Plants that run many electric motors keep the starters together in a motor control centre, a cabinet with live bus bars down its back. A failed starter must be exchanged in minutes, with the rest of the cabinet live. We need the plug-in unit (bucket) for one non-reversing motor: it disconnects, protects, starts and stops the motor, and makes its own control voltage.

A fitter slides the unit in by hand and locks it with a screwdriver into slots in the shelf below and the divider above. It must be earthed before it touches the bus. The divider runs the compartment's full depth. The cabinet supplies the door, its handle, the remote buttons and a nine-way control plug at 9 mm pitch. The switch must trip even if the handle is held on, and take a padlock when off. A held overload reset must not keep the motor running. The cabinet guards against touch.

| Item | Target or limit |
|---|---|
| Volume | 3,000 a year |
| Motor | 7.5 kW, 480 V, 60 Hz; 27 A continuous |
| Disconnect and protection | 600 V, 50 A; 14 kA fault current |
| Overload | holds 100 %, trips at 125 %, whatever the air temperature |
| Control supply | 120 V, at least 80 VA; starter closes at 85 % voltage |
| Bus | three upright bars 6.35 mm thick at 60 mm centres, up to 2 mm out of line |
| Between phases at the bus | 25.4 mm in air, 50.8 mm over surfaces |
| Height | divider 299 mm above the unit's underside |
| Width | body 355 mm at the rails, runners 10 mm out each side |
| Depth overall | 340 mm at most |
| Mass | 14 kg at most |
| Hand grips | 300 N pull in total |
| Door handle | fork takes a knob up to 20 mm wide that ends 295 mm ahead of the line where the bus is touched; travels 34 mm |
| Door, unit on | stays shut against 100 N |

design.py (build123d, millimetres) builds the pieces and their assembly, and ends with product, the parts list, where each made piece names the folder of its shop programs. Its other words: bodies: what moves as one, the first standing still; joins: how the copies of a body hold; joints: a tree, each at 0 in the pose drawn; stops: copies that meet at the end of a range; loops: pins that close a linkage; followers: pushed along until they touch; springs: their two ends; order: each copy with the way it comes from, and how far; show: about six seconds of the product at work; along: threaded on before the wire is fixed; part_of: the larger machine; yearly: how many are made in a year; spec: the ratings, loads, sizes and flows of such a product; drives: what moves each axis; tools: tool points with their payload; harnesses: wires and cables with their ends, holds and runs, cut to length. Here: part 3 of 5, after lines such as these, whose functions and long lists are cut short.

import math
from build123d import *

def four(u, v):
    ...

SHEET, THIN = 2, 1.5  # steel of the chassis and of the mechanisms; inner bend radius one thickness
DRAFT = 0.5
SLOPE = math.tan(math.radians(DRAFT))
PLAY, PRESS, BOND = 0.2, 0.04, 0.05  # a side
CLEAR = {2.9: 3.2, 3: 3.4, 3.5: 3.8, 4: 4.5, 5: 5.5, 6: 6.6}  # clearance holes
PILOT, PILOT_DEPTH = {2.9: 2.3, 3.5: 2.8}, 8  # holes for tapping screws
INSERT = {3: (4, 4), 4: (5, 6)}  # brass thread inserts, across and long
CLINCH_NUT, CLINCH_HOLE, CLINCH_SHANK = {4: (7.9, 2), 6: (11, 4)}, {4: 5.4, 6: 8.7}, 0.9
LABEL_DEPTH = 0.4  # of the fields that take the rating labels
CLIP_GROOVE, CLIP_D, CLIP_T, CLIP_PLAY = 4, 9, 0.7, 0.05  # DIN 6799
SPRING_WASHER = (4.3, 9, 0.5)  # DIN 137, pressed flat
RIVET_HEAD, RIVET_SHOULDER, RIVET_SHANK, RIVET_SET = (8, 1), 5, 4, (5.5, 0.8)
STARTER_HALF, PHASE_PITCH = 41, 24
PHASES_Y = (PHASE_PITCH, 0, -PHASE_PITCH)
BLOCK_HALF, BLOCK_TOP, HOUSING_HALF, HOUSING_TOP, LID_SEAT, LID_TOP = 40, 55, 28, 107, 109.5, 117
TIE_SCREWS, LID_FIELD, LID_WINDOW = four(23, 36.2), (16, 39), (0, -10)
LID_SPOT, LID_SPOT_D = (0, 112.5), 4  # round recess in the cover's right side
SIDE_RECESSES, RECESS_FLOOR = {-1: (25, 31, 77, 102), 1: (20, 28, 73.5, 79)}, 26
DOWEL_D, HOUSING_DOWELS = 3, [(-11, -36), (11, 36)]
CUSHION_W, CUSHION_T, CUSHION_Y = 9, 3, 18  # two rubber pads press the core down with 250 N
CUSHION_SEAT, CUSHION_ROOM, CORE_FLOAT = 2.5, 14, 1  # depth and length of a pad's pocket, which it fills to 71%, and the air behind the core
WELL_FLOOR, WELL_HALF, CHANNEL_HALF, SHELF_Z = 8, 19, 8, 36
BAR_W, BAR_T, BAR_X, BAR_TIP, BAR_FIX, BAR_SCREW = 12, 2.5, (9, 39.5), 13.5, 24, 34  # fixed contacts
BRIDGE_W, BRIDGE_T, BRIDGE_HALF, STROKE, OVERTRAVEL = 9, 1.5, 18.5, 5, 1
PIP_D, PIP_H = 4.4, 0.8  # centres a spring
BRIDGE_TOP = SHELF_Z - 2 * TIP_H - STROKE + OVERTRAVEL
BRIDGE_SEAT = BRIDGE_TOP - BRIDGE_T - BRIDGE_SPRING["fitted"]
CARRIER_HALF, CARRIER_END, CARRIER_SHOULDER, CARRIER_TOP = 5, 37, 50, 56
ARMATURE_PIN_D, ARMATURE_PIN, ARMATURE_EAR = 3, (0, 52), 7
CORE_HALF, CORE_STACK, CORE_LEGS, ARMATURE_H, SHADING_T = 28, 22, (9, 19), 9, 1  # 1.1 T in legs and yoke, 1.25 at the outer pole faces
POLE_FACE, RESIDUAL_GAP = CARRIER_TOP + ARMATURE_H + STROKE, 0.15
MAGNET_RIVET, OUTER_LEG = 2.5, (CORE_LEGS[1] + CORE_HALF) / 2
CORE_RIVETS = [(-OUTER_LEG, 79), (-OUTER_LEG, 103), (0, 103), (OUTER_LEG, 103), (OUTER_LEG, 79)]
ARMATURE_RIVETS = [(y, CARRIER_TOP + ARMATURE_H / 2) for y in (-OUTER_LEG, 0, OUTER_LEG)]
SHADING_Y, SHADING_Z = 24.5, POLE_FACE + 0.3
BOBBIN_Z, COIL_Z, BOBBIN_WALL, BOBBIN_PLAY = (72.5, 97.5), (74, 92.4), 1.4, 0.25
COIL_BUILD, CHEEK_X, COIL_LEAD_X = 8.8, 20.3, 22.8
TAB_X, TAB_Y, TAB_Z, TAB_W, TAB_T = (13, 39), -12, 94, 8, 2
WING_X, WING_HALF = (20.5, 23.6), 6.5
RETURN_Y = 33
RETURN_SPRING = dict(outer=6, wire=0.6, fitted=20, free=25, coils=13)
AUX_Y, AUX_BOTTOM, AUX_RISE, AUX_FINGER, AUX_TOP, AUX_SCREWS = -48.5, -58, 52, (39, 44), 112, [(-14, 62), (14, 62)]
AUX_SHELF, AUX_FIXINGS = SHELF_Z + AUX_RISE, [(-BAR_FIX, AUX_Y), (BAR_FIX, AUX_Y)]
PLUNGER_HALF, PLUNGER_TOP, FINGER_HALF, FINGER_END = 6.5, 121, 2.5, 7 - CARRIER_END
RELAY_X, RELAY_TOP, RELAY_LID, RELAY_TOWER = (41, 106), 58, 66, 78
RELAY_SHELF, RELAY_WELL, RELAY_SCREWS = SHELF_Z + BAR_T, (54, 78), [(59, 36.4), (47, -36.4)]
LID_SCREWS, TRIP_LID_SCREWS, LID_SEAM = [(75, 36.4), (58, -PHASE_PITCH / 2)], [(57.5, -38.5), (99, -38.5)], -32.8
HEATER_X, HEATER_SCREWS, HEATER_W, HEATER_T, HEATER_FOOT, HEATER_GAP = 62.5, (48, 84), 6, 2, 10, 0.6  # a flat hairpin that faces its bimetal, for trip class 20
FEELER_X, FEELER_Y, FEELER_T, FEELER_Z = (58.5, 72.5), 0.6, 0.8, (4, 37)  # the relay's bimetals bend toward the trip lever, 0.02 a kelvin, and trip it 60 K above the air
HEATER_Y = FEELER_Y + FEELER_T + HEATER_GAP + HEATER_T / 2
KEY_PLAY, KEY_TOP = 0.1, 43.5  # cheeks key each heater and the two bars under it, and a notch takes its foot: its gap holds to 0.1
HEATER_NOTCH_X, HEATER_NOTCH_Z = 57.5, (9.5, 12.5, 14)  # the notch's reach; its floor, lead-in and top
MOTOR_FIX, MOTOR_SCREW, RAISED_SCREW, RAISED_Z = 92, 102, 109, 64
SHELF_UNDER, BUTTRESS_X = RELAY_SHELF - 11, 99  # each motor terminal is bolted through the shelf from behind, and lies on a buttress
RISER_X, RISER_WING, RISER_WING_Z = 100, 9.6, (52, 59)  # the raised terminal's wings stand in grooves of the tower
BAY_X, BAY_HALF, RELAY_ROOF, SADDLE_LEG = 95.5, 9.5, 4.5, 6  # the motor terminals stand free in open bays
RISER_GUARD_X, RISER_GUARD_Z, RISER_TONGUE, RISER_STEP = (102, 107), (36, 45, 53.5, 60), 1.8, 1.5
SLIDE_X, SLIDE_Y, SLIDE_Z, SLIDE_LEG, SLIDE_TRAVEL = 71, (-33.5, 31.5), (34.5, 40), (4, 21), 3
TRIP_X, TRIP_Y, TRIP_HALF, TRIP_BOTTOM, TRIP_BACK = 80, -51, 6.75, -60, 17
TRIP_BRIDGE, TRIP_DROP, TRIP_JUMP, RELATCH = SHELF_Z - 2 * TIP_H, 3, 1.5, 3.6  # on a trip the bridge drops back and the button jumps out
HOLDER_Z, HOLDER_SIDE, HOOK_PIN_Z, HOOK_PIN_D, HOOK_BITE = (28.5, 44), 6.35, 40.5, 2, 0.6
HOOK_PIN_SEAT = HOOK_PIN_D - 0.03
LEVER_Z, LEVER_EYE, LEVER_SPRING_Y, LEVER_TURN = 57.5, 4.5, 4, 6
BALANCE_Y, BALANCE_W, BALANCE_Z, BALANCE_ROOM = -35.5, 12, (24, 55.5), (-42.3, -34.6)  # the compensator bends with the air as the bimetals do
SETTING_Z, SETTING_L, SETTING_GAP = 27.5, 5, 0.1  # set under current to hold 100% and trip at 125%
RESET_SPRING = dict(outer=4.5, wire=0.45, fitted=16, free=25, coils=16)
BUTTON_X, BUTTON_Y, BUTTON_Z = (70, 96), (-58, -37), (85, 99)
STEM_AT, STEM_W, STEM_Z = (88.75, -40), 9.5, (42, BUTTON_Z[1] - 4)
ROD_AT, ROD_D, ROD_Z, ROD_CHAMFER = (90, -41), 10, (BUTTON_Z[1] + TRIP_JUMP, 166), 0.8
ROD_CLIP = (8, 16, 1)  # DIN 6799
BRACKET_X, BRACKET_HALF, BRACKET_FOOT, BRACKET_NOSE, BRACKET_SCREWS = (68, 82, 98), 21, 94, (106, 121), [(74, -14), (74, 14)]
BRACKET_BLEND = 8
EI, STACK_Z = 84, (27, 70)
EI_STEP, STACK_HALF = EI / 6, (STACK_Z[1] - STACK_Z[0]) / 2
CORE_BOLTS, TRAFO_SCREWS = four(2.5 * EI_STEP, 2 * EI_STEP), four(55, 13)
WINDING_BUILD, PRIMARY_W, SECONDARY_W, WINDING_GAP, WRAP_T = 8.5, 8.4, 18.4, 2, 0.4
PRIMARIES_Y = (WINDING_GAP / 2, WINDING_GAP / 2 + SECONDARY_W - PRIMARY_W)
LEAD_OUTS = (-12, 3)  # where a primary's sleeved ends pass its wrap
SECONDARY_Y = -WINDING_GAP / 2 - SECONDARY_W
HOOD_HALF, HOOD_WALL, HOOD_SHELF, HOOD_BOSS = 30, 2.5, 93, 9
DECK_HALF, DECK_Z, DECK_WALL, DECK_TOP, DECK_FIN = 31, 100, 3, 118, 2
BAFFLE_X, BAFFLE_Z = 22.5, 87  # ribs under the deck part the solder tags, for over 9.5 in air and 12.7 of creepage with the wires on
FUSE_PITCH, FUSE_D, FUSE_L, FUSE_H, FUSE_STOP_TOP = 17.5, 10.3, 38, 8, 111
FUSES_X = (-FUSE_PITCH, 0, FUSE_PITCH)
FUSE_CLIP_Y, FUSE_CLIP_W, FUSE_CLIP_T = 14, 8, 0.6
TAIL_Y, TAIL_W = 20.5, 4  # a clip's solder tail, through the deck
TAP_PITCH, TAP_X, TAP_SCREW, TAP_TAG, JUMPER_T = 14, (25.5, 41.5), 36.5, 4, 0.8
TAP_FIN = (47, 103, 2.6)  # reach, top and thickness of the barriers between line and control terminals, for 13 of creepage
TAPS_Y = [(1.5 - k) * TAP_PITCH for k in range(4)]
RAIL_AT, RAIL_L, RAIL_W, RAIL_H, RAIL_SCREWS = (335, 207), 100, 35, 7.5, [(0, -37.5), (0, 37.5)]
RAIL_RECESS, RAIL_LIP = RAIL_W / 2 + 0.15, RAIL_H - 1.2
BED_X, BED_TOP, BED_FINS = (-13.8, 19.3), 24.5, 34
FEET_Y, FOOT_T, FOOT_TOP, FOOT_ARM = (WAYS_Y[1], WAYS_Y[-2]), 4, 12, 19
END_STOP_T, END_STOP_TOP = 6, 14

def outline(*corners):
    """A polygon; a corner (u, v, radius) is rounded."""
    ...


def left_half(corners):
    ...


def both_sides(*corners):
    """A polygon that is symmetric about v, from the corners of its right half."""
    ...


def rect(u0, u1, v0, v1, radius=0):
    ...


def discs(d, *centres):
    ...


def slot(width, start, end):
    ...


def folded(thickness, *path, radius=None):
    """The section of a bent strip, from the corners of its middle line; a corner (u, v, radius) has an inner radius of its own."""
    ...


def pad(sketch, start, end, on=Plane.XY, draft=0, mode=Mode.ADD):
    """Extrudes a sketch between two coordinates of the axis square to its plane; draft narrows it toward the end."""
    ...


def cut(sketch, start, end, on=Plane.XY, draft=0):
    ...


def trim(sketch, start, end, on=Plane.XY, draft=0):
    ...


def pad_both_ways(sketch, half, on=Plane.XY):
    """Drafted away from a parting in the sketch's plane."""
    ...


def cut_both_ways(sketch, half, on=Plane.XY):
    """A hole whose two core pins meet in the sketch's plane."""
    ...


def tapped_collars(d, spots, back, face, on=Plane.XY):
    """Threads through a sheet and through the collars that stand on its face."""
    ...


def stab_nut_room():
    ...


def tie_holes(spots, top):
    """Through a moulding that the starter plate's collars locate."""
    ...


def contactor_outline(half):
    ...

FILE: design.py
def sliding_blade(sketch):
    pad_both_ways(sketch, CARRIER_HALF, Plane.YZ)


def bridge_window(y, seat, other_end):
    """The window for a bridge and its spring, with a pip on the spring's seat."""
    way = math.copysign(1, other_end - seat)
    flare = way * CARRIER_HALF * SLOPE
    cut_both_ways(rect(y - BRIDGE_W / 2 - PLAY, y + BRIDGE_W / 2 + PLAY, seat - flare, other_end + flare), CARRIER_HALF, Plane.YZ)
    pad(discs(PIP_D, (0, y)), seat - way, seat + way)


def make_carrier():
    with BuildPart() as carrier:
        sliding_blade(both_sides((CARRIER_END, WELL_FLOOR), (CARRIER_END, CARRIER_SHOULDER), (CORE_HALF, CARRIER_SHOULDER), (CORE_HALF, CARRIER_TOP)))
        for y in PHASES_Y:
            bridge_window(y, BRIDGE_SEAT, BRIDGE_TOP)
            for way in (-1, 1):
                cut(rect(y - BRIDGE_W / 2, y + BRIDGE_W / 2, BRIDGE_TOP + 4, CARRIER_SHOULDER - 4, 1.5), way * CARRIER_HALF, way * 1.5, Plane.YZ, DRAFT)
        cut_both_ways(discs(ARMATURE_PIN_D + PLAY, ARMATURE_PIN), CARRIER_HALF, Plane.YZ)
        cut(rect(-CARRIER_END, FINGER_END, *AUX_FINGER), PRESS - FINGER_HALF, FINGER_HALF - PRESS, Plane.YZ)
        pad(discs(PIP_D, (0, -RETURN_Y), (0, RETURN_Y)), CARRIER_SHOULDER - 1, CARRIER_SHOULDER + 3)
    return carrier.part


def make_contactor_armature(stock=0):
    """The outer packets of sheets have ears, which straddle the carrier and are pinned through it."""
    with BuildPart() as armature:
        pad(rect(-CORE_HALF, CORE_HALF, CARRIER_TOP, CARRIER_TOP + ARMATURE_H + stock), -CORE_STACK / 2, CORE_STACK / 2, Plane.YZ)
        for way in (-1, 1):
            pad(slot(ARMATURE_EAR, ARMATURE_PIN, (0, CARRIER_TOP)), way * (CARRIER_HALF + 0.25), way * CORE_STACK / 2, Plane.YZ)
        cut(discs(ARMATURE_PIN_D, ARMATURE_PIN), -CORE_STACK, CORE_STACK, Plane.YZ)
        cut(discs(MAGNET_RIVET + 0.1, *ARMATURE_RIVETS), -CORE_STACK, CORE_STACK, Plane.YZ)
    return armature.part


def make_contactor_core(stock=0):
    face = POLE_FACE - stock
    with BuildPart() as core:
        pad(rect(-CORE_HALF, CORE_HALF, face, HOUSING_TOP), -CORE_STACK / 2, CORE_STACK / 2, Plane.YZ)
        cut(rect(-CORE_LEGS[0], CORE_LEGS[0], face, face + RESIDUAL_GAP), -CORE_STACK, CORE_STACK, Plane.YZ)
        cut(discs(MAGNET_RIVET + 0.1, *CORE_RIVETS), -CORE_STACK, CORE_STACK, Plane.YZ)
        with PolarLocations(0, 2):
            cut(rect(*CORE_LEGS, face, BOBBIN_Z[1]), -CORE_STACK, CORE_STACK, Plane.YZ)
            cut(rect(SHADING_Y, SHADING_Y + SHADING_T, face, SHADING_Z + SHADING_T), -CORE_STACK, CORE_STACK, Plane.YZ)
    return core.part


def make_core_cushion():
    with BuildPart() as cushion:
        pad(rect(-CUSHION_W / 2, CUSHION_W / 2, -CUSHION_W / 2, CUSHION_W / 2, 2), 0, CUSHION_T)
    return cushion.part


def make_shading_ring():
    half = CORE_STACK / 2
    with BuildPart() as ring:
        pad(rect(-half - SHADING_T, half + SHADING_T, CORE_LEGS[1] - SHADING_T, SHADING_Y + SHADING_T, 1), 0, SHADING_T)
        cut(rect(PRESS - half, half - PRESS, CORE_LEGS[1], SHADING_Y), 0, SHADING_T)
    return ring.part


def coil_section(build, radius=0):
    x, y = CORE_STACK / 2 + BOBBIN_PLAY + build, CORE_LEGS[0] + BOBBIN_PLAY + build
    return rect(-x, x, -y, y, radius)


def crowned(x, y, radius):
    """A rounded oblong of these half sizes, drafted both ways along X."""
    side = y - x * SLOPE
    return outline((0, -y), (x, -side, radius), (x, side, radius), (0, y), (-x, side, radius), (-x, -side, radius))


def winding_room(barrel, reach, low, high):
    """Cuts a bobbin's winding room between two heights, drafted for jaws that open along X. barrel: its half sizes."""
    flare = reach * SLOPE
    with BuildPart() as room:
        pad(outline((0, low), (reach, low - flare), (reach, high + flare), (0, high), (-reach, high + flare), (-reach, low - flare)), -reach, reach, Plane.XZ)
        cut(crowned(*barrel, BOBBIN_WALL), low - 1, high + 1)
    add(room.part, mode=Mode.SUBTRACT)


def cheek_pockets():
    """The coring of the cheek that holds the terminals."""
    x, y, rim_x, rim_y = CORE_STACK / 2 + 2, CORE_LEGS[0] + 2, CHEEK_X - 1.5, CORE_LEGS[1] - 2
    with BuildPart() as pockets:
        for sides in ((-rim_x, rim_x, y, rim_y), (1.5 - x, x - 1.5, -rim_y, -y), *[(way * x, way * rim_x, TAB_Y + TAB_W / 2 + 1.5, y - 1.5) for way in (-1, 1)]):
            pad(rect(*sides, 1), BOBBIN_Z[1], COIL_Z[1] + 1.7, draft=DRAFT)
    return pockets.part


def make_coil_bobbin():
    low, high = BOBBIN_Z
    x, y = CORE_STACK / 2 + BOBBIN_PLAY + BOBBIN_WALL, CORE_LEGS[0] + BOBBIN_PLAY + BOBBIN_WALL
    with BuildPart() as bobbin:
        pad(crowned(CHEEK_X, CORE_LEGS[1] - 0.3, 2), low, high)
        winding_room((x, y), HOUSING_HALF, *COIL_Z)
        with Locations((0, 0, (low + high) / 2)):
            cut_both_ways(coil_section(0), (high - low) / 2)
        add(cheek_pockets(), mode=Mode.SUBTRACT)
        for way in (-1, 1):
            with Locations((0, TAB_Y)):  # a terminal's seat
                cut(both_sides((TAB_W / 2 + PRESS, TAB_Z - PRESS), (TAB_W / 2 + PRESS, TAB_Z + TAB_T + PRESS)), way * CHEEK_X, way * TAB_X[0], Plane.YZ, DRAFT)
    return bobbin.part


def make_coil_winding():
    with BuildPart() as winding:
        pad(coil_section(COIL_BUILD, 8), *COIL_Z)
        cut(coil_section(BOBBIN_WALL, BOBBIN_WALL), *COIL_Z)
    return winding.part


def make_coil_terminal():
    """Two wings behind the housing's wall take a pull on the wire."""
    with BuildPart() as tab:
        pad(rect(*TAB_X, -TAB_W / 2, TAB_W / 2, 1), 0, TAB_T)
        pad(rect(*WING_X, -WING_HALF, WING_HALF, 1), 0, TAB_T)
        cut(discs(4, (BAR_SCREW, 0)), 0, TAB_T)
    return tab.part


def housing_moulding():
    room = rect(4 - HOUSING_HALF, HOUSING_HALF - 4, -CORE_HALF - 0.7, CORE_HALF + 0.7, 2)
    with BuildPart() as housing:
        pad(contactor_outline(HOUSING_HALF), BLOCK_TOP, HOUSING_TOP, draft=DRAFT)
        cut(room, HOUSING_TOP, BOBBIN_Z[0], draft=DRAFT)
        cut(room, BLOCK_TOP, BOBBIN_Z[0] - 4, draft=DRAFT)
        with PolarLocations(0, 2):
            for y in (-PHASE_PITCH / 2, PHASE_PITCH / 2):  # barriers between the poles
                pad(rect(CORE_STACK / 2 + 2, HOUSING_HALF - 3, y - 1.5, y + 1.5), BOBBIN_Z[0] - 4, BLOCK_TOP, draft=DRAFT)
            pad(rect(WELL_HALF - 2, WELL_HALF + 1.5, -CORE_HALF - 2, CORE_HALF + 2), BOBBIN_Z[0] - 4, BLOCK_TOP, draft=DRAFT)
            for y in PHASES_Y:  # end walls of the arc chambers
                pad(rect(WELL_HALF - 1.5, WELL_HALF + 1, y + 0.3 - CHANNEL_HALF, y + CHANNEL_HALF - 0.3), BLOCK_TOP, SHELF_Z + BAR_T + 0.3, draft=DRAFT)
        pad(discs(DOWEL_D, *HOUSING_DOWELS), BLOCK_TOP, BLOCK_TOP - DOWEL_D + 0.5, draft=DRAFT)
        with Locations(*four(12, CORE_HALF + 6.8)):
            cut(rect(-5.5, 5.5, -2.8, 2.8, 2), HOUSING_TOP, BOBBIN_Z[0] + 8, draft=DRAFT)
        cut(rect(-CORE_STACK / 2 - 2, CORE_STACK / 2 + 2, -CORE_HALF - 0.3, CORE_HALF + 0.3), BOBBIN_Z[0] - 4, BOBBIN_Z[0], draft=DRAFT)
        cut(rect(-3.8, 3.8, -CARRIER_END, CARRIER_END), BLOCK_TOP, CARRIER_SHOULDER + RETURN_SPRING["fitted"], draft=DRAFT)
        cut(rect(-CARRIER_HALF - 0.6, CARRIER_HALF + 0.6, -CARRIER_END - 0.6, CARRIER_END + 0.6), BLOCK_TOP, BLOCK_TOP + 1)
        cut(rect(-HOUSING_HALF - 1, HOUSING_HALF + 1, TAB_Y - TAB_W / 2 - 0.4, TAB_Y + TAB_W / 2 + 0.4), HOUSING_TOP, TAB_Z, draft=DRAFT)
        cut(discs(5.4, *TIE_SCREWS), BLOCK_TOP, HOUSING_TOP, draft=DRAFT)
        for side, recess in SIDE_RECESSES.items():
            cut(rect(*recess), side * RECESS_FLOOR, side * HOUSING_HALF, Plane.YZ, -DRAFT)
    return housing.part


def make_contactor_housing():
    with BuildPart() as housing:
        add(housing_moulding())
        cut(discs(PILOT[2.9], *AUX_SCREWS), -STARTER_HALF, PILOT_DEPTH - STARTER_HALF, Plane.XZ)
    return housing.part


def cover_moulding():
    across, along = LID_FIELD
    with BuildPart() as cover:
        pad(rect(0.5 - HOUSING_HALF, HOUSING_HALF - 0.5, 0.5 - STARTER_HALF, STARTER_HALF - 0.5, 1.5), HOUSING_TOP, LID_TOP, draft=DRAFT)
        with Locations(*four(HOUSING_HALF, STARTER_HALF)):
            cut(rect(-10.5, 10.5, -10, 10, 4), LID_TOP, LID_SEAT, draft=DRAFT)
        cut(rect(-across, across, -along, along, 1), LID_TOP, LID_TOP - LABEL_DEPTH, draft=DRAFT)
        with Locations((0, -STARTER_HALF + 4), LID_WINDOW, (0, STARTER_HALF - 4)):
            cut(rect(-5, 5, -7, 7), LID_TOP, LID_TOP - 3, draft=DRAFT)
        with Locations(LID_WINDOW):
            pad(slot(5, (0, -2), (0, 2)), LID_TOP - 3, LID_TOP - 1, draft=DRAFT)
        cut(rect(-CORE_STACK / 2 - 0.4, CORE_STACK / 2 + 0.4, -CORE_HALF - 0.4, CORE_HALF + 0.4, 1), HOUSING_TOP, HOUSING_TOP + CORE_FLOAT, draft=DRAFT)
        with PolarLocations(0, 2):
            cut(rect(-CUSHION_ROOM / 2, CUSHION_ROOM / 2, CUSHION_Y - CUSHION_W / 2 - PLAY, CUSHION_Y + CUSHION_W / 2 + PLAY, 1), HOUSING_TOP, HOUSING_TOP + CUSHION_SEAT, draft=DRAFT)
            cut(rect(CORE_STACK / 2 + 3, HOUSING_HALF - 7.5, -CORE_HALF, CORE_HALF, 2), HOUSING_TOP, LID_TOP - 3.5, draft=DRAFT)
            pad(rect(HOUSING_HALF - 7, HOUSING_HALF - 4 - PLAY, -CORE_LEGS[1], CORE_LEGS[1]), HOUSING_TOP, HOUSING_TOP - 3, draft=DRAFT)  # locates it in the housing
        cut(discs(CLEAR[4], *TIE_SCREWS), HOUSING_TOP, LID_SEAT, draft=DRAFT)
    return cover.part


def make_contactor_cover():
    with BuildPart() as cover:
        add(cover_moulding())
        cut(discs(LID_SPOT_D, LID_SPOT), RECESS_FLOOR, HOUSING_HALF, Plane.YZ)
    return cover.part


def aux_outline():
    bar = AUX_SHELF
    return both_sides((8.5, AUX_FINGER[0] - 4), (8.5, bar - 15), (HOUSING_HALF, bar - 15), (HOUSING_HALF, bar + 1), (WELL_HALF + 2, bar + 1), (WELL_HALF + 2, bar + 7), (8.5, bar + 7), (8.5, AUX_TOP))


def aux_moulding():
    face, floor, bar, low = -STARTER_HALF, AUX_Y - PLUNGER_HALF - PLAY, AUX_SHELF, AUX_FINGER[0] - 1
    with BuildPart() as housing:
        pad(aux_outline(), face, AUX_BOTTOM, Plane.XZ, DRAFT)
        pad(slot(10, *AUX_SCREWS), face, face - 3.5, Plane.XZ, DRAFT)
        cut(rect(-CARRIER_HALF - 0.4, CARRIER_HALF + 0.4, low, AUX_TOP + 1), face, floor, Plane.XZ, DRAFT)
        cut(rect(-WELL_HALF, WELL_HALF, bar - 12, bar + 4), face, floor, Plane.XZ, DRAFT)
        cut(rect(-HOUSING_HALF - 1, HOUSING_HALF + 1, bar - 0.08, bar + BAR_T + PLAY), face, AUX_Y - BAR_W / 2, Plane.XZ, DRAFT)
        cut(discs(CLEAR[2.9], *AUX_SCREWS), face, face - 4, Plane.XZ, DRAFT)
    return housing.part


def make_aux_housing():
    with BuildPart() as housing:
        add(aux_moulding())
        cut(discs(PILOT[2.9], *AUX_FIXINGS), AUX_SHELF + 1, AUX_SHELF - PILOT_DEPTH)
    return housing.part


def make_aux_plunger():
    low, high = AUX_Y - PLUNGER_HALF, AUX_Y + PLUNGER_HALF
    with BuildPart() as plunger:
        sliding_blade(outline((low, AUX_FINGER[0]), (high, AUX_FINGER[0]), (high, PLUNGER_TOP, 1.5), (low, PLUNGER_TOP, 1.5)))
        pad(rect(AUX_Y, FINGER_END, *AUX_FINGER), -FINGER_HALF, FINGER_HALF, Plane.YZ)
        bridge_window(AUX_Y, BRIDGE_SEAT + AUX_RISE, BRIDGE_TOP + AUX_RISE)
    return plunger.part


# ---------------------------------------------------------------- overload relay

def relay_outlines():
    """The block of the three poles, the trip contact's block, and the tower of the middle motor terminal."""
    return (rect(*RELAY_X, -STARTER_HALF, STARTER_HALF, 1.5), rect(RELAY_X[0], TRIP_X + BLOCK_HALF, TRIP_BOTTOM, 3 - STARTER_HALF, 1.5),
            rect(RELAY_WELL[1] + 2, RAISED_SCREW + 5, -PHASE_PITCH / 2, PHASE_PITCH / 2))


def riser_tongues(over=0):
    back, half = RISER_GUARD_X[0], BAY_HALF + 1.2 + over
    return rect(back - 0.4 - over, back + RISER_TONGUE + over, -half, half)


def make_riser_guard():
    """Shuts the middle bay over the raised terminal's riser; the starter plate traps it in its grooves."""
    (back, face), (_, knee, nose, lip), half = RISER_GUARD_X, RISER_GUARD_Z, CHANNEL_HALF + 0.3
    with BuildPart() as guard:
        pad(rect(back - 0.4, face, -half, half, 0.8), SHEET, lip, draft=DRAFT)
        pad(riser_tongues(), SHEET, RISER_GUARD_Z[0], draft=DRAFT)
        cut(rect(face - RISER_STEP, face + 1, 0, half + 1), lip, SHEET, draft=DRAFT)
        cut(outline((-half, knee), (0, nose), (half / 2, nose), (half / 2 + 0.2, lip), (-half, lip)), back - 1, face, Plane.YZ)
    return guard.part


def stem_section(play):
    x, y = STEM_AT
    return rect(x - STEM_W / 2 - play, x + STEM_W / 2 + play, y - THIN / 2 - play, y + THIN / 2 + play)


def lever_room():
    return rect(TRIP_X - 2.6, STEM_AT[0] - STEM_W / 2 + 0.4, TRIP_Y - TRIP_HALF + 0.6, BALANCE_ROOM[1] - 0.4)


def compensator_room():
    return rect(SLIDE_X - BALANCE_W / 2 - 1.5, SLIDE_X + BALANCE_W / 2 + 1.5, *BALANCE_ROOM)


def heater_notch():
    (floor, lead, top), half = HEATER_NOTCH_Z, HEATER_T / 2 + KEY_PLAY
    return Pos(HEATER_Y, 0) * both_sides((half - (lead - floor) * SLOPE, floor), (half, lead), (half + 0.8, top))


def relay_moulding():
    (left, right), (poles, trip_block, tower), wide = RELAY_X, relay_outlines(), CHANNEL_HALF + 0.5
    roof, floor, guide, key = STARTER_HALF - RELAY_ROOF, HOLDER_Z[0] - TRIP_DROP, THIN / 2 + PLAY, BAR_W / 2 + KEY_PLAY
    with BuildPart() as base:
        pad(poles, RELAY_TOP, SHEET, draft=DRAFT)
        pad(trip_block, RELAY_TOP, TRIP_BACK, draft=DRAFT)
        for top in (RELAY_SHELF, RELAY_TOWER):
            pad(tower, RELAY_TOP, top, draft=DRAFT)
        for span in ((left, RELAY_WELL[0] - 1.5), (RELAY_WELL[1] + 2, right)):
            pad(rect(*span, roof, STARTER_HALF, 1.5), RELAY_TOP, RELAY_LID, draft=DRAFT)
        cut(rect(RELAY_WELL[1] + 2, right + 1, PHASE_PITCH, roof), RELAY_TOP, RELAY_SHELF, draft=DRAFT)
        cut(rect(BAY_X + 1, right + 1, PHASE_PITCH, roof + 0.5), SHEET, RELAY_SHELF, draft=DRAFT)
        for y in PHASES_Y:
            with Locations((0, y)):
                cut(rect(left - 1, RAISED_SCREW + 6, -wide, wide), RELAY_TOWER, RELAY_SHELF, draft=DRAFT)
                cut(rect(*RELAY_WELL, -CHANNEL_HALF, CHANNEL_HALF), RELAY_SHELF, WELL_FLOOR, draft=DRAFT)
                cut(rect(BAY_X, RAISED_SCREW + 6, -BAY_HALF, BAY_HALF), SHEET, RELAY_SHELF, draft=DRAFT)
                pad(rect(MOTOR_FIX, BUTTRESS_X, -BAR_W / 2 - 0.5, BAR_W / 2 + 0.5, 1), RELAY_SHELF, SHEET, draft=DRAFT)
                for way in (-1, 1):
                    for span in ((left + 2, RELAY_WELL[0] - 1.5), (RELAY_WELL[1] + 1.5, BAY_X)):
                        pad(rect(*span, way * key, way * (wide + 0.5)), RELAY_SHELF, KEY_TOP, draft=DRAFT)
                pad(rect(RELAY_WELL[0] - 1, HEATER_NOTCH_X, HEATER_Y - 3.5, CHANNEL_HALF + 1), WELL_FLOOR, HEATER_NOTCH_Z[2], draft=DRAFT)
                cut(heater_notch(), RELAY_WELL[0] + 0.5, HEATER_NOTCH_X, Plane.YZ)
                cut(rect(FEELER_X[0] - BOND, FEELER_X[1] + BOND, FEELER_Y - BOND, FEELER_Y + FEELER_T + BOND), FEELER_Z[0], WELL_FLOOR)
                for span in ((left + 3, RELAY_WELL[0] - 2.5), (RELAY_WELL[1] + 2.5, BAY_X - 3)):
                    cut(rect(*span, -CHANNEL_HALF, CHANNEL_HALF, 2), SHEET, SHELF_UNDER, draft=DRAFT)
                cut(discs(CLEAR[5], *[(x, 0) for x in HEATER_SCREWS]), RELAY_SHELF, RELAY_SHELF - 8, draft=DRAFT)
                cut(discs(SPRING_WASHER[1] + 1, (MOTOR_FIX, 0)), SHEET, SHELF_UNDER, draft=DRAFT)
                cut(discs(CLEAR[4], (MOTOR_FIX, 0)), SHELF_UNDER, RELAY_SHELF, draft=DRAFT)
        with Locations((RISER_X, 0)):
            cut(rect(-BAR_T / 2 - KEY_PLAY, BAR_T / 2 + KEY_PLAY, -RISER_WING - KEY_PLAY, RISER_WING + KEY_PLAY), RISER_WING_Z[0] - PLAY, RELAY_TOWER, draft=-DRAFT)
        cut(stab_nut_room(), SHEET, CLINCH_NUT[6][1] + 1, draft=DRAFT)
        cut(riser_tongues(0.05), SHEET, RISER_GUARD_Z[0], draft=DRAFT)
        with Locations((SLIDE_X, 0)):  # the slide's way through the walls
            cut(rect(-2.2, 2.2, -PHASE_PITCH, PHASE_PITCH), RELAY_TOP, SLIDE_Z[1], draft=DRAFT)
            cut(rect(-guide, guide, -PHASE_PITCH, PHASE_PITCH), SLIDE_Z[1], SLIDE_Z[0], draft=DRAFT)
            cut(rect(-2.2, 2.2, BALANCE_Y, -PHASE_PITCH), RELAY_TOP, SLIDE_LEG[1] - 0.5, draft=DRAFT)
        with Locations((TRIP_X, TRIP_Y)):  # trip contact
            cut(rect(-BLOCK_HALF - 1, BLOCK_HALF + 1, -TRIP_HALF, TRIP_HALF), RELAY_TOP, SHELF_Z, draft=DRAFT)
            cut(rect(-WELL_HALF, WELL_HALF, 0.2 - TRIP_HALF, TRIP_HALF - 0.2), SHELF_Z, floor, draft=DRAFT)
            with Locations(*four(CARRIER_HALF + PLAY + 1.2, TRIP_HALF - 0.6)):
                pad(rect(-1.2, 1.2, -1.1, 1.1), floor, HOLDER_Z[1], draft=DRAFT)
            cut(discs(PILOT[2.9], (-BAR_FIX, 0), (BAR_FIX, 0)), SHELF_Z, SHELF_Z - PILOT_DEPTH)
            cut(discs(CLEAR[5], (-BAR_SCREW, 0), (BAR_SCREW, 0)), SHELF_Z, SHELF_Z - PILOT_DEPTH, draft=DRAFT)
        cut(compensator_room(), RELAY_TOP, BALANCE_Z[0] - RELATCH - 1.5, draft=DRAFT)
        cut(lever_room(), RELAY_TOP, LEVER_Z - LEVER_EYE - RELATCH - 2, draft=DRAFT)
        cut(stem_section(0.3), RELAY_TOP, STEM_Z[0] - RELATCH, draft=DRAFT)
        cut(discs(RESET_SPRING["outer"] + 0.9, STEM_AT), RELAY_TOP, STEM_Z[0] - RESET_SPRING["fitted"], draft=DRAFT)
        cut(discs(PILOT[3.5], *LID_SCREWS, *TRIP_LID_SCREWS), RELAY_TOP, RELAY_TOP - PILOT_DEPTH - 1.5, draft=DRAFT)
        tie_holes(RELAY_SCREWS, RELAY_TOP)
    return base.part


def make_relay_base():
    with BuildPart() as base:
        add(relay_moulding())
        cut(discs(3, (SLIDE_X, SETTING_Z)), TRIP_BOTTOM, BALANCE_ROOM[0] + 2, Plane.XZ)  # for the calibrating key
    return base.part


def make_relay_cover():
    """Comes off with the reset bracket, for changing the heaters."""
    left, right, wall = RELAY_WELL[0] - 1, RELAY_WELL[1] + 1.5, PHASE_PITCH / 2 - CHANNEL_HALF
    with BuildPart() as cover:
        pad(rect(left, right, LID_SEAM + PLAY, STARTER_HALF), RELAY_TOP, RELAY_LID, draft=DRAFT)
        pad(rect(BRACKET_X[0], right - 0.5, -BRACKET_HALF, BRACKET_HALF, 2), RELAY_LID, RELAY_TOWER, draft=DRAFT)
        with Locations(*[(x, y) for x in (left + 1, right - 1) for y in PHASES_Y]):  # end walls of the heater wells
            pad(rect(-1, 1, 0.6 - CHANNEL_HALF, CHANNEL_HALF - 0.6), RELAY_TOP, RELAY_SHELF + BAR_T + HEATER_T + 1, draft=DRAFT)
        with Locations((SLIDE_X, -PHASE_PITCH / 2), (SLIDE_X, PHASE_PITCH / 2)):  # tongues that shut the slide's way
            pad(rect(-1.9, 1.9, -wall, wall), RELAY_TOP, SLIDE_Z[1] + 2 * PLAY, draft=DRAFT)
        with Locations(RELAY_SCREWS[0]):
            cut(rect(-12, 4.9, -4.9, 12, 4), RELAY_LID, RELAY_TOP, draft=DRAFT)
        cut(discs(CLEAR[3.5] + 0.1, *LID_SCREWS), RELAY_TOP, RELAY_LID, draft=DRAFT)
        cut(discs(PILOT[3.5], *BRACKET_SCREWS), RELAY_TOWER, RELAY_TOWER - 11, draft=DRAFT)
    return cover.part


def make_trip_cover():
    """Guides and stops the reset stem."""
    wall, ear, (left, right), ceiling = WELL_HALF + 1.5, TRIP_Y + TRIP_HALF, (x for x, _ in TRIP_LID_SCREWS), LEVER_Z + LEVER_EYE + 0.5 + TRIP_JUMP
    with BuildPart() as cover:
        pad(outline((left - 4.5, LID_SEAM), (left - 4.5, ear), (TRIP_X - wall, ear), (TRIP_X - wall, TRIP_BOTTOM), (TRIP_X + wall, TRIP_BOTTOM),
                    (TRIP_X + wall, ear), (right + 4.5, ear), (right + 4.5, LID_SEAM)), RELAY_TOP, RELAY_LID, draft=DRAFT)
        with Locations((TRIP_X, TRIP_Y)):
            with PolarLocations(0, 2):  # end walls of the contact chamber
                pad(rect(wall - 2, wall, 0.15 - TRIP_HALF, TRIP_HALF - 0.15), RELAY_TOP, SHELF_Z + BAR_T + 0.5, draft=DRAFT)
        pad(rect(SLIDE_X - 1.9, SLIDE_X + 1.9, BALANCE_ROOM[1], LID_SEAM), RELAY_TOP, SLIDE_Z[1] + 2 * PLAY, draft=DRAFT)  # keeps the heaters' air from the compensator
        for room in (lever_room(), compensator_room()):
            cut(room, RELAY_TOP, ceiling, draft=DRAFT)
        cut(stem_section(0.25), RELAY_TOP, RELAY_LID, draft=DRAFT)
        cut(discs(CLEAR[3.5] + 0.1, *TRIP_LID_SCREWS), RELAY_TOP, RELAY_LID, draft=DRAFT)
    return cover.part

def make_link_strap():
    with BuildPart() as strap:
        pad(rect(BAR_SCREW - 5.5, HEATER_SCREWS[0] + 5, -BAR_W / 2, BAR_W / 2, 1.5), 0, BAR_T)
        cut(discs(CLEAR[5], (BAR_SCREW, 0)), 0, BAR_T)
        cut(discs(4, (HEATER_SCREWS[0], 0)), 0, BAR_T)
    return strap.part


def motor_terminal_holes(screw):
    cut(discs(4, (HEATER_SCREWS[1], 0), (MOTOR_FIX, 0)), 0, BAR_T)
    cut(discs(5, (screw, 0)), 0, RAISED_Z)


def make_load_terminal():
    with BuildPart() as terminal:
        pad(rect(HEATER_SCREWS[1] - 5, MOTOR_SCREW + 5, -BAR_W / 2, BAR_W / 2, 1.5), 0, BAR_T)
        motor_terminal_holes(MOTOR_SCREW)
    return terminal.part


def make_raised_terminal():
    low, high = BAR_T / 2, RAISED_Z - RELAY_SHELF + BAR_T / 2
    with BuildPart() as terminal:
        pad(folded(BAR_T, (HEATER_SCREWS[1] - 5, low), (RISER_X, low), (RISER_X, high), (RAISED_SCREW + 5.5, high)), -BAR_W / 2, BAR_W / 2, Plane.XZ)
        pad(rect(-RISER_WING, RISER_WING, *[z - RELAY_SHELF for z in RISER_WING_Z], 0.5), RISER_X - BAR_T / 2, RISER_X + BAR_T / 2, Plane.YZ)
        motor_terminal_holes(RAISED_SCREW)
    return terminal.part


def make_wire_saddle():
    side = BAR_W / 2 + 1.5
    with BuildPart() as saddle:
        pad(folded(1, (-side, -SADDLE_LEG), (-side, 0.5), (side, 0.5), (side, -SADDLE_LEG)), -5, 5, Plane.YZ)
        cut(discs(CLEAR[5]), 0, 1)
    return saddle.part


def make_overload_element():
    (first, last), seat, y = HEATER_SCREWS, RELAY_SHELF + BAR_T, HEATER_Y
    slit, top, fold = HEATER_T / 2, seat + HEATER_T, y - 1.5 * HEATER_T
    with BuildPart() as element:
        with Locations((HEATER_X, 0)):
            pad(folded(HEATER_T, (y, HEATER_FOOT), (y, top - slit), (fold - HEATER_W, top - slit)), -slit - HEATER_W, slit + HEATER_W, Plane.YZ)
            cut(slot(2 * slit, (0, HEATER_FOOT + HEATER_W + slit), (0, top + slit)), -CHANNEL_HALF, CHANNEL_HALF, Plane.XZ)
        for x, way in ((first, -1), (last, 1)):
            root, near, far = HEATER_X + way * HEATER_W, x - way * 4.5, x + way * 4.5
            pad(outline((root, fold - HEATER_W), (far, fold - HEATER_W, 2), (far, BAR_W / 2, 2), (near, BAR_W / 2, 2), (near, fold - 0.5, 1), (root, fold - 0.5)), seat, top)
        cut(discs(CLEAR[4], (first, 0), (last, 0)), seat, top)
    return element.part


def make_relay_bimetal():
    with BuildPart() as bimetal:
        pad(rect(*FEELER_X, *FEELER_Z), 0, FEELER_T, Plane.XZ)
    return bimetal.part


def make_relay_slide():
    """A comb that any one bimetal can push; its leg bears on the setting screw, and a tooth ends its travel."""
    (low, high), (bottom, top), (leg, toe), tooth, notch = SLIDE_Y, SLIDE_Z, SLIDE_LEG, SLIDE_TRAVEL - CHANNEL_HALF, FEELER_T + SLIDE_TRAVEL + PLAY
    with BuildPart() as slide:
        pad(outline((low, toe), (low + leg, toe), (low + leg, bottom, 1), (high, bottom), (high, top), (low, top)) + rect(tooth, tooth + 3, bottom - 3, top), -THIN / 2, THIN / 2, Plane.YZ)
        with Locations(*[(0, y + FEELER_Y) for y in PHASES_Y]):
            cut(rect(0, notch, bottom, FEELER_Z[1] + 2 * PLAY), -THIN, THIN, Plane.YZ)
    return slide.part


def bridge_seat():
    """At its mouth."""
    over = 2.5 * BOND
    low, half, pip = TRIP_BRIDGE - BRIDGE_T - over, CARRIER_HALF + 1, PIP_D / 2 + over
    return both_sides((pip, low - PIP_H), (pip, low), (half, low), (half, TRIP_BRIDGE + over))


def plunger_moulding():
    low, top = HOLDER_Z
    with BuildPart() as plunger:
        for side in (-HOLDER_SIDE, HOLDER_SIDE):
            pad(rect(-CARRIER_HALF, CARRIER_HALF, low, top), LEVER_SPRING_Y, side, Plane.XZ, DRAFT)
        cut(bridge_seat(), -HOLDER_SIDE, BRIDGE_W / 2 + BOND, Plane.XZ, DRAFT)
        cut(rect(-THIN, THIN, HOOK_PIN_Z - 5, top + 1), -HOLDER_SIDE, HOOK_PIN_D, Plane.XZ, DRAFT)
        pad(discs(3, (0, LEVER_SPRING_Y)), top - 1, top + 1.5)
    return plunger.part


def make_relay_plunger():
    with BuildPart() as plunger:
        add(plunger_moulding())
        cut(discs(HOOK_PIN_SEAT, (0, HOOK_PIN_Z)), -CARRIER_HALF, CARRIER_HALF, Plane.YZ)
    return plunger.part


def make_trip_lever():
    """Its hook lies under the plunger's pin, and has a ramp for resetting; its flange carries the compensator."""
    eye, flange, root, spring = LEVER_EYE, BALANCE_Y - FEELER_T - THIN / 2 - TRIP_Y, BALANCE_Z[1] - LEVER_Z, LEVER_SPRING_Y
    shank, lip, end = -HOOK_PIN_D / 2, HOOK_PIN_Z - HOOK_PIN_D / 2 - LEVER_Z, SLIDE_X - BALANCE_W / 2 - TRIP_X
    hook = [(shank - 2.5, lip - 2.7, 1), (shank - 0.4, lip - 2.7), (HOOK_BITE, lip - 0.6), (HOOK_BITE, lip), (shank, lip), (shank, -eye, 1.5)]
    with BuildPart() as lever:
        pad(folded(THIN, (0, -eye), (0, flange), (end, flange)), lip - 3, eye)
        trim(outline((-eye, eye, 4), (-eye, -eye), *hook, (spring + 2.5, -eye), (spring + 5, root), (flange + THIN, root), (flange + THIN, eye)), end, THIN, Plane.YZ)
        pad(rect(spring - 1.2, spring + 1.2, -eye - 2, 0, 0.8), -THIN / 2, THIN / 2, Plane.YZ)
        cut(discs(RIVET_SHOULDER + 0.1), -THIN, THIN, Plane.YZ)
    return lever.part


def make_compensator():
    with BuildPart() as strip:
        pad(rect(-BALANCE_W / 2, BALANCE_W / 2, BALANCE_Z[0], LEVER_Z + LEVER_EYE, 1), -FEELER_T, 0, Plane.XZ)
        tapped_collars(3, [(0, SETTING_Z)], 0, -FEELER_T, Plane.XZ)
    return strip.part


def make_reset_stem():
    """An ear carries the trip lever, and a spigot stands in the spring."""
    (x, y), (low, top), ear, eye = STEM_AT, STEM_Z, TRIP_X + THIN + PLAY, LEVER_EYE + 0.5
    with BuildPart() as stem:
        pad(folded(THIN, (x, y), (ear, y), (ear, TRIP_Y - eye)), LEVER_Z + 1 - eye, LEVER_Z + eye)
        fillet(stem.edges().filter_by(Axis.X).group_by(Axis.Y)[0], 3)
        cut(discs(RIVET_SHANK, (TRIP_Y, LEVER_Z)), TRIP_X, x, Plane.YZ)
        with Locations(STEM_AT):
            pad(both_sides((1.5, low - 3, 0.8), (1.5, low), (STEM_W / 2, low), (STEM_W / 2, top, 1)), -THIN / 2, THIN / 2, Plane.XZ)
            cut(discs(2, (0, top - 3.5)), -THIN, THIN, Plane.XZ)  # key for the epoxy
    return stem.part


def make_reset_button():
    with BuildPart() as button:
        pad(rect(*BUTTON_X, *BUTTON_Y, 1.5), *BUTTON_Z, draft=DRAFT)
        fillet(button.edges().group_by(Axis.Z)[-1], 1)
        cut(stem_section(BOND), STEM_Z[1], BUTTON_Z[0], draft=-DRAFT)
        cut(rect(BUTTON_X[0] + 2.5, BUTTON_X[1] - 2.5, BUTTON_Y[0] + 2.5, STEM_AT[1] - 3.5, 1), BUTTON_Z[0], BUTTON_Z[1] - 4, draft=DRAFT)
    return button.part


def bracket_nose():
    return rect(BRACKET_X[1] + 0.3, BRACKET_X[2] - 0.3, ROD_AT[1] - 8, 1 - BRACKET_HALF)


def make_reset_bracket():
    (left, middle, right), (back, front), throat = BRACKET_X, BRACKET_NOSE, 0.4 - BRACKET_HALF
    with BuildPart() as bracket:
        pad(rect(middle, right, -BRACKET_HALF, BRACKET_HALF), RELAY_TOWER, front, draft=DRAFT)
        pad(bracket_nose(), back, front, draft=DRAFT)
        pad(outline((throat - BRACKET_BLEND - 1, back), (throat, back, BRACKET_BLEND), (throat, back - BRACKET_BLEND - 1), (throat + 1, back + 1)), middle + 0.6, right - 0.6, Plane.YZ)
        cut(outline((BRACKET_HALF, BRACKET_FOOT), (BRACKET_HALF, front), (ROD_AT[1] + 10, front)), left, right, Plane.YZ)
        pad(rect(left, middle + 1, -BRACKET_HALF, BRACKET_HALF), RELAY_TOWER, BRACKET_FOOT, draft=DRAFT)
        cut(rect(middle - 2, right - 4, 4 - BRACKET_HALF, BRACKET_HALF - 4, 2), RELAY_TOWER, BRACKET_FOOT - 4, draft=DRAFT)
        cut(rect(middle + 4, right - 4.5, 4.5 - BRACKET_HALF, -2, 2), RELAY_TOWER, back - 4, draft=DRAFT)
        cut(discs(ROD_D + 0.6, ROD_AT), back, front, draft=DRAFT)
        cut(discs(CLEAR[3.5] + 0.3, *BRACKET_SCREWS), RELAY_TOWER, BRACKET_FOOT, draft=DRAFT)
    return bracket.part


def make_reset_rod():
    groove, _, thick = ROD_CLIP
    with BuildPart() as rod:
        pad(discs(ROD_D), *ROD_Z)
        chamfer(rod.edges().filter_by(GeomType.CIRCLE), ROD_CHAMFER)
        cut(discs(ROD_D + 1) - discs(groove), BRACKET_NOSE[0] - thick, BRACKET_NOSE[0] + 2 * CLIP_PLAY)
    return rod.part


# ---------------------------------------------------------------- control transformer and fuses

def make_transformer_core():
    """Loose E and I sheets, laced through the wound bobbin from alternate ends so that each joint is lapped, then bolted and varnished under vacuum."""
    with BuildPart() as core:
        pad(rect(-EI / 2, EI / 2, -2.5 * EI_STEP, 2.5 * EI_STEP), *STACK_Z)
        with PolarLocations(0, 2):
            cut(rect(EI_STEP, 2 * EI_STEP, -EI / 4, EI / 4), *STACK_Z)
        cut(discs(CLEAR[4], *CORE_BOLTS), *STACK_Z)
    return core.part


def tongue_section(build, radius=0):
    over = BOBBIN_PLAY + build
    return rect(-EI_STEP - over, EI_STEP + over, -STACK_HALF - over, STACK_HALF + over, radius)


def make_transformer_bobbin():
    """Fits an EI 84 tongue, which lies along Z."""
    end, wall, cheek = BOBBIN_WALL - SECONDARY_Y, BOBBIN_PLAY + BOBBIN_WALL, EI_STEP - 0.45
    x, y = EI_STEP + wall, STACK_HALF + wall
    with BuildPart() as bobbin:
        pad(crowned(EI_STEP + cheek, STACK_HALF + cheek, 4), -end, end)
        for start, width in ((SECONDARY_Y, SECONDARY_W), *[(start, PRIMARY_W) for start in PRIMARIES_Y]):
            winding_room((x, y), EI / 2, start, start + width)
        cut_both_ways(tongue_section(0.15), end)
    return bobbin.part


def winding(width):
    with BuildPart() as coil:
        pad(tongue_section(BOBBIN_WALL + WINDING_BUILD, BOBBIN_WALL + WINDING_BUILD), 0, width, Plane.XZ)
        cut(tongue_section(BOBBIN_WALL, BOBBIN_WALL), 0, width, Plane.XZ)
    return coil.part


def make_primary_winding():
    return winding(PRIMARY_W)


def make_primary_wrap():
    """Glass tape from cheek to cheek"""
    bed = BOBBIN_WALL + WINDING_BUILD
    with BuildPart() as wrap:
        pad(tongue_section(bed + WRAP_T, bed + WRAP_T) - tongue_section(bed, bed), 0, PRIMARY_W, Plane.XZ)
        cut(discs(2, *[(x, PRIMARY_W / 2) for x in LEAD_OUTS]), STACK_HALF, EI / 2)
    return wrap.part


def make_secondary_winding():
    return winding(SECONDARY_W)


def make_transformer_bracket():
    web, low, high = EI / 2 + SHEET, SHEET / 2, STACK_Z[0] - SHEET / 2
    (screw_x, screw_y), half = TRAFO_SCREWS[3], 2.5 * EI_STEP - 1
    with BuildPart() as bracket:
        pad(folded(SHEET, (2 * EI_STEP + 1, high), (web, high), (web, low), (screw_x + 7, low)), -half, half, Plane.XZ)
        trim(both_sides((screw_y + 7, 0), (screw_y + 7, low + 7), (half, high - 7), (half, STACK_Z[0])), 0, EI, Plane.YZ)
        cut(discs(CLEAR[4], *CORE_BOLTS[1::2]), high - SHEET, high + SHEET)
        cut(discs(CLEAR[5], *TRAFO_SCREWS[1::2]), 0, SHEET)
    return bracket.part


def tag_slot(y):
    return rect(y + PRESS - TAP_TAG / 2, y + TAP_TAG / 2 - PRESS, HOOD_SHELF, HOOD_SHELF + TAB_T)


def make_fuse_block():
    """A hood over the coil, open above and below for cooling, with a shelf of terminals at each side and a holder 10x38 of three ways."""
    x, y, foot, under = EI / 2, HOOD_HALF, STACK_Z[1], DECK_Z - DECK_WALL
    inner, stop, fin, (bore, deep) = DECK_HALF - HOOD_WALL, FUSE_L / 2 + 0.7, DECK_FIN / 2, INSERT[4]
    corner = CORE_BOLTS[3][1] - HOOD_BOSS / 2
    with BuildPart() as block:
        pad(rect(-x, x, -y, y, 2.5), foot, HOOD_SHELF, draft=DRAFT)
        pad(discs(HOOD_BOSS - 0.4, *CORE_BOLTS), foot, HOOD_SHELF, draft=DRAFT)
        pad(rect(-DECK_HALF, DECK_HALF, 0.4 - y, y - 0.4, 1), HOOD_SHELF, DECK_TOP, draft=DRAFT)
        with GridLocations(0, len(TAPS_Y) * TAP_PITCH, 1, 2):
            pad(rect(DECK_HALF - 1, x - 0.6, -fin, fin, 0.6), HOOD_SHELF, DECK_Z, draft=DRAFT)
        with GridLocations(0, TAP_PITCH, 1, len(TAPS_Y) - 1):
            pad(rect(DECK_HALF - 1, TAP_FIN[0], -TAP_FIN[2] / 2, TAP_FIN[2] / 2), foot, TAP_FIN[1], draft=DRAFT)
            pad(rect(0.6 - x, 1 - DECK_HALF, -fin, fin), HOOD_SHELF, HOOD_SHELF + TAB_T - PLAY, draft=DRAFT)  # low, to pass under the links
        cut(rect(HOOD_WALL - x, x - HOOD_WALL, -corner, corner, 1), foot, HOOD_SHELF - HOOD_WALL, draft=DRAFT)
        cut(rect(-inner, inner, -y - 1, y + 1), foot, under, draft=DRAFT)
        cut(rect(-inner, inner, -y - 1, y + 1), DECK_TOP, DECK_Z, draft=DRAFT)
        with GridLocations(FUSE_PITCH, 0, 2, 1):
            pad(rect(-fin, fin, 0.8 - y, y - 0.8, 0.6), DECK_Z, DECK_TOP, draft=DRAFT)
            pad(rect(-fin, fin, 0.8 - y, y - 0.8, 0.6), under, HOOD_SHELF - HOOD_WALL, draft=DRAFT)
        with PolarLocations(0, 2):
            pad(rect(BAFFLE_X - fin, BAFFLE_X + fin, 0.8 - y, y - 0.8, 0.6), under, BAFFLE_Z, draft=DRAFT)
            with GridLocations(0, TAP_PITCH, 1, len(TAPS_Y) - 1):
                pad(rect(BAFFLE_X, inner + 1, -fin, fin), under, BAFFLE_Z, draft=DRAFT)
                pad(rect(inner, x - 1, -fin + 0.2, fin - 0.2), HOOD_SHELF - HOOD_WALL, BAFFLE_Z, draft=DRAFT)
            pad(rect(1 - DECK_HALF, DECK_HALF - 1, stop, stop + DECK_FIN), DECK_Z, FUSE_STOP_TOP, draft=DRAFT)
        with Locations(*[(u, 0) for u in FUSES_X]):
            with PolarLocations(0, 2):
                cut(rect(-TAIL_W / 2 - 1, TAIL_W / 2 + 1, stop - 1, y), FUSE_STOP_TOP, DECK_Z, draft=DRAFT)
                cut(discs(2.1, (0, FUSE_CLIP_Y)), under, DECK_Z)
                cut(rect(-TAIL_W / 2 - PLAY, TAIL_W / 2 + PLAY, TAIL_Y - 2.2, TAIL_Y + 0.5), under, DECK_Z)
        for v in TAPS_Y:
            for way in (-1, 1):
                cut(tag_slot(v), way * TAP_X[0], way * x, Plane.YZ)
            cut(discs(CLEAR[4] - 0.2, (-TAP_SCREW, v), (TAP_SCREW, v)), HOOD_SHELF - HOOD_WALL, HOOD_SHELF)
        cut(discs(bore, *CORE_BOLTS), foot, foot + deep)
        cut(discs(CLEAR[4], *CORE_BOLTS), foot + deep, HOOD_SHELF - HOOD_WALL, draft=DRAFT)
    return block.part


def make_transformer_terminal():
    (tip, end), half, tag = TAP_X, TAB_W / 2, TAP_TAG / 2
    with BuildPart() as terminal:
        pad(outline((tip, -tag, 1), (DECK_HALF, -tag), (DECK_HALF, -half, 1), (end, -half, 1), (end, half, 1), (DECK_HALF, half, 1), (DECK_HALF, tag), (tip, tag, 1)), 0, TAB_T)
        cut(discs(4, (TAP_SCREW, 0)), 0, TAB_T)
    return terminal.part


def make_voltage_link():
    """Both lie on H3 and H2 for 480 V; for 240 V they join H1 to H3 and H2 to H4."""
    ends = (0, -TAP_PITCH / 2), (0, TAP_PITCH / 2)
    with BuildPart() as jumper:
        pad(slot(TAB_W, *ends), 0, JUMPER_T)
        cut(discs(CLEAR[4], *ends), 0, JUMPER_T)
    return jumper.part


def make_fuse_clip():
    leg = [(4.2, FUSE_CLIP_T / 2), (4.2, FUSE_H - 3.8), (5.7, FUSE_H, FUSE_D / 2), (4.4, FUSE_H + 3.3), (5.8, FUSE_H + 6)]
    tail, middle = TAIL_Y - FUSE_CLIP_Y, FUSE_CLIP_T / 2
    with BuildPart() as clip:
        pad(folded(FUSE_CLIP_T, *left_half(leg), *leg, radius=2 * FUSE_CLIP_T), -FUSE_CLIP_W / 2, FUSE_CLIP_W / 2, Plane.XZ)
        pad(folded(FUSE_CLIP_T, (0, middle), (tail, middle), (tail, HOOD_SHELF - DECK_Z), radius=3 * FUSE_CLIP_T), -TAIL_W / 2, TAIL_W / 2, Plane.YZ)
        cut(discs(2.1), 0, FUSE_CLIP_T)
    return clip.part


def make_fuse():
    with BuildPart() as fuse:
        pad(discs(FUSE_D - 0.6), -FUSE_L / 2, FUSE_L / 2)
        for way in (-1, 1):
            pad(discs(FUSE_D), way * FUSE_L / 2, way * (FUSE_L / 2 - 10))
    return fuse.part


# ---------------------------------------------------------------- control terminals

def make_rail():
    side = [(13, 0.5), (13, RAIL_H - 0.5), (RAIL_W / 2, RAIL_H - 0.5)]
    with BuildPart() as rail:
        pad(folded(1, *left_half(side), *side, radius=0.8), -RAIL_L / 2, RAIL_L / 2, Plane.XZ)
        cut(discs(CLEAR[5], *RAIL_SCREWS), 0, 1)
    return rail.part


def make_end_stop():
    half = RAIL_W / 2
    with BuildPart() as stop:
        pad(both_sides((half, RAIL_H), (half, RAIL_H - 1), (half - 0.8, RAIL_H - 1), (half + 0.4, 4), (half + 2, 4), (half + 2, RAIL_H + 3, 1), (half - 6, END_STOP_TOP, 1)), -END_STOP_T / 2, END_STOP_T / 2, Plane.XZ)
    return stop.part


def make_terminal_foot():
    """DIN foot: a sprung catch at the left, a fixed hook at the right."""
    (left, right), recess, lip, arch = BED_X, RAIL_RECESS, RAIL_LIP, FOOT_ARM + 2.5
    hook = [(right, FOOT_TOP), (right, FOOT_TOP + 3), (right + 1.8, FOOT_TOP + 3), (right + 1.8, 4, 1), (recess - 2, 4), (recess - 2, lip), (recess, lip), (recess, RAIL_H)]
    catch = [(1.2 - recess, RAIL_H), (1.2 - recess, FOOT_ARM, 0.5), (-recess, FOOT_ARM, 0.5), (-recess, lip), (1.3 - recess, lip), (1.3 - recess, lip - 0.6), (-0.4 - recess, 3), (-1.6 - recess, 3)]
    with BuildPart() as foot:
        pad_both_ways(outline(*hook, *catch, (-1.6 - recess, arch, 2), (left, arch, 1), (left, FOOT_TOP)), FOOT_T / 2, Plane.XZ)
    return foot.part
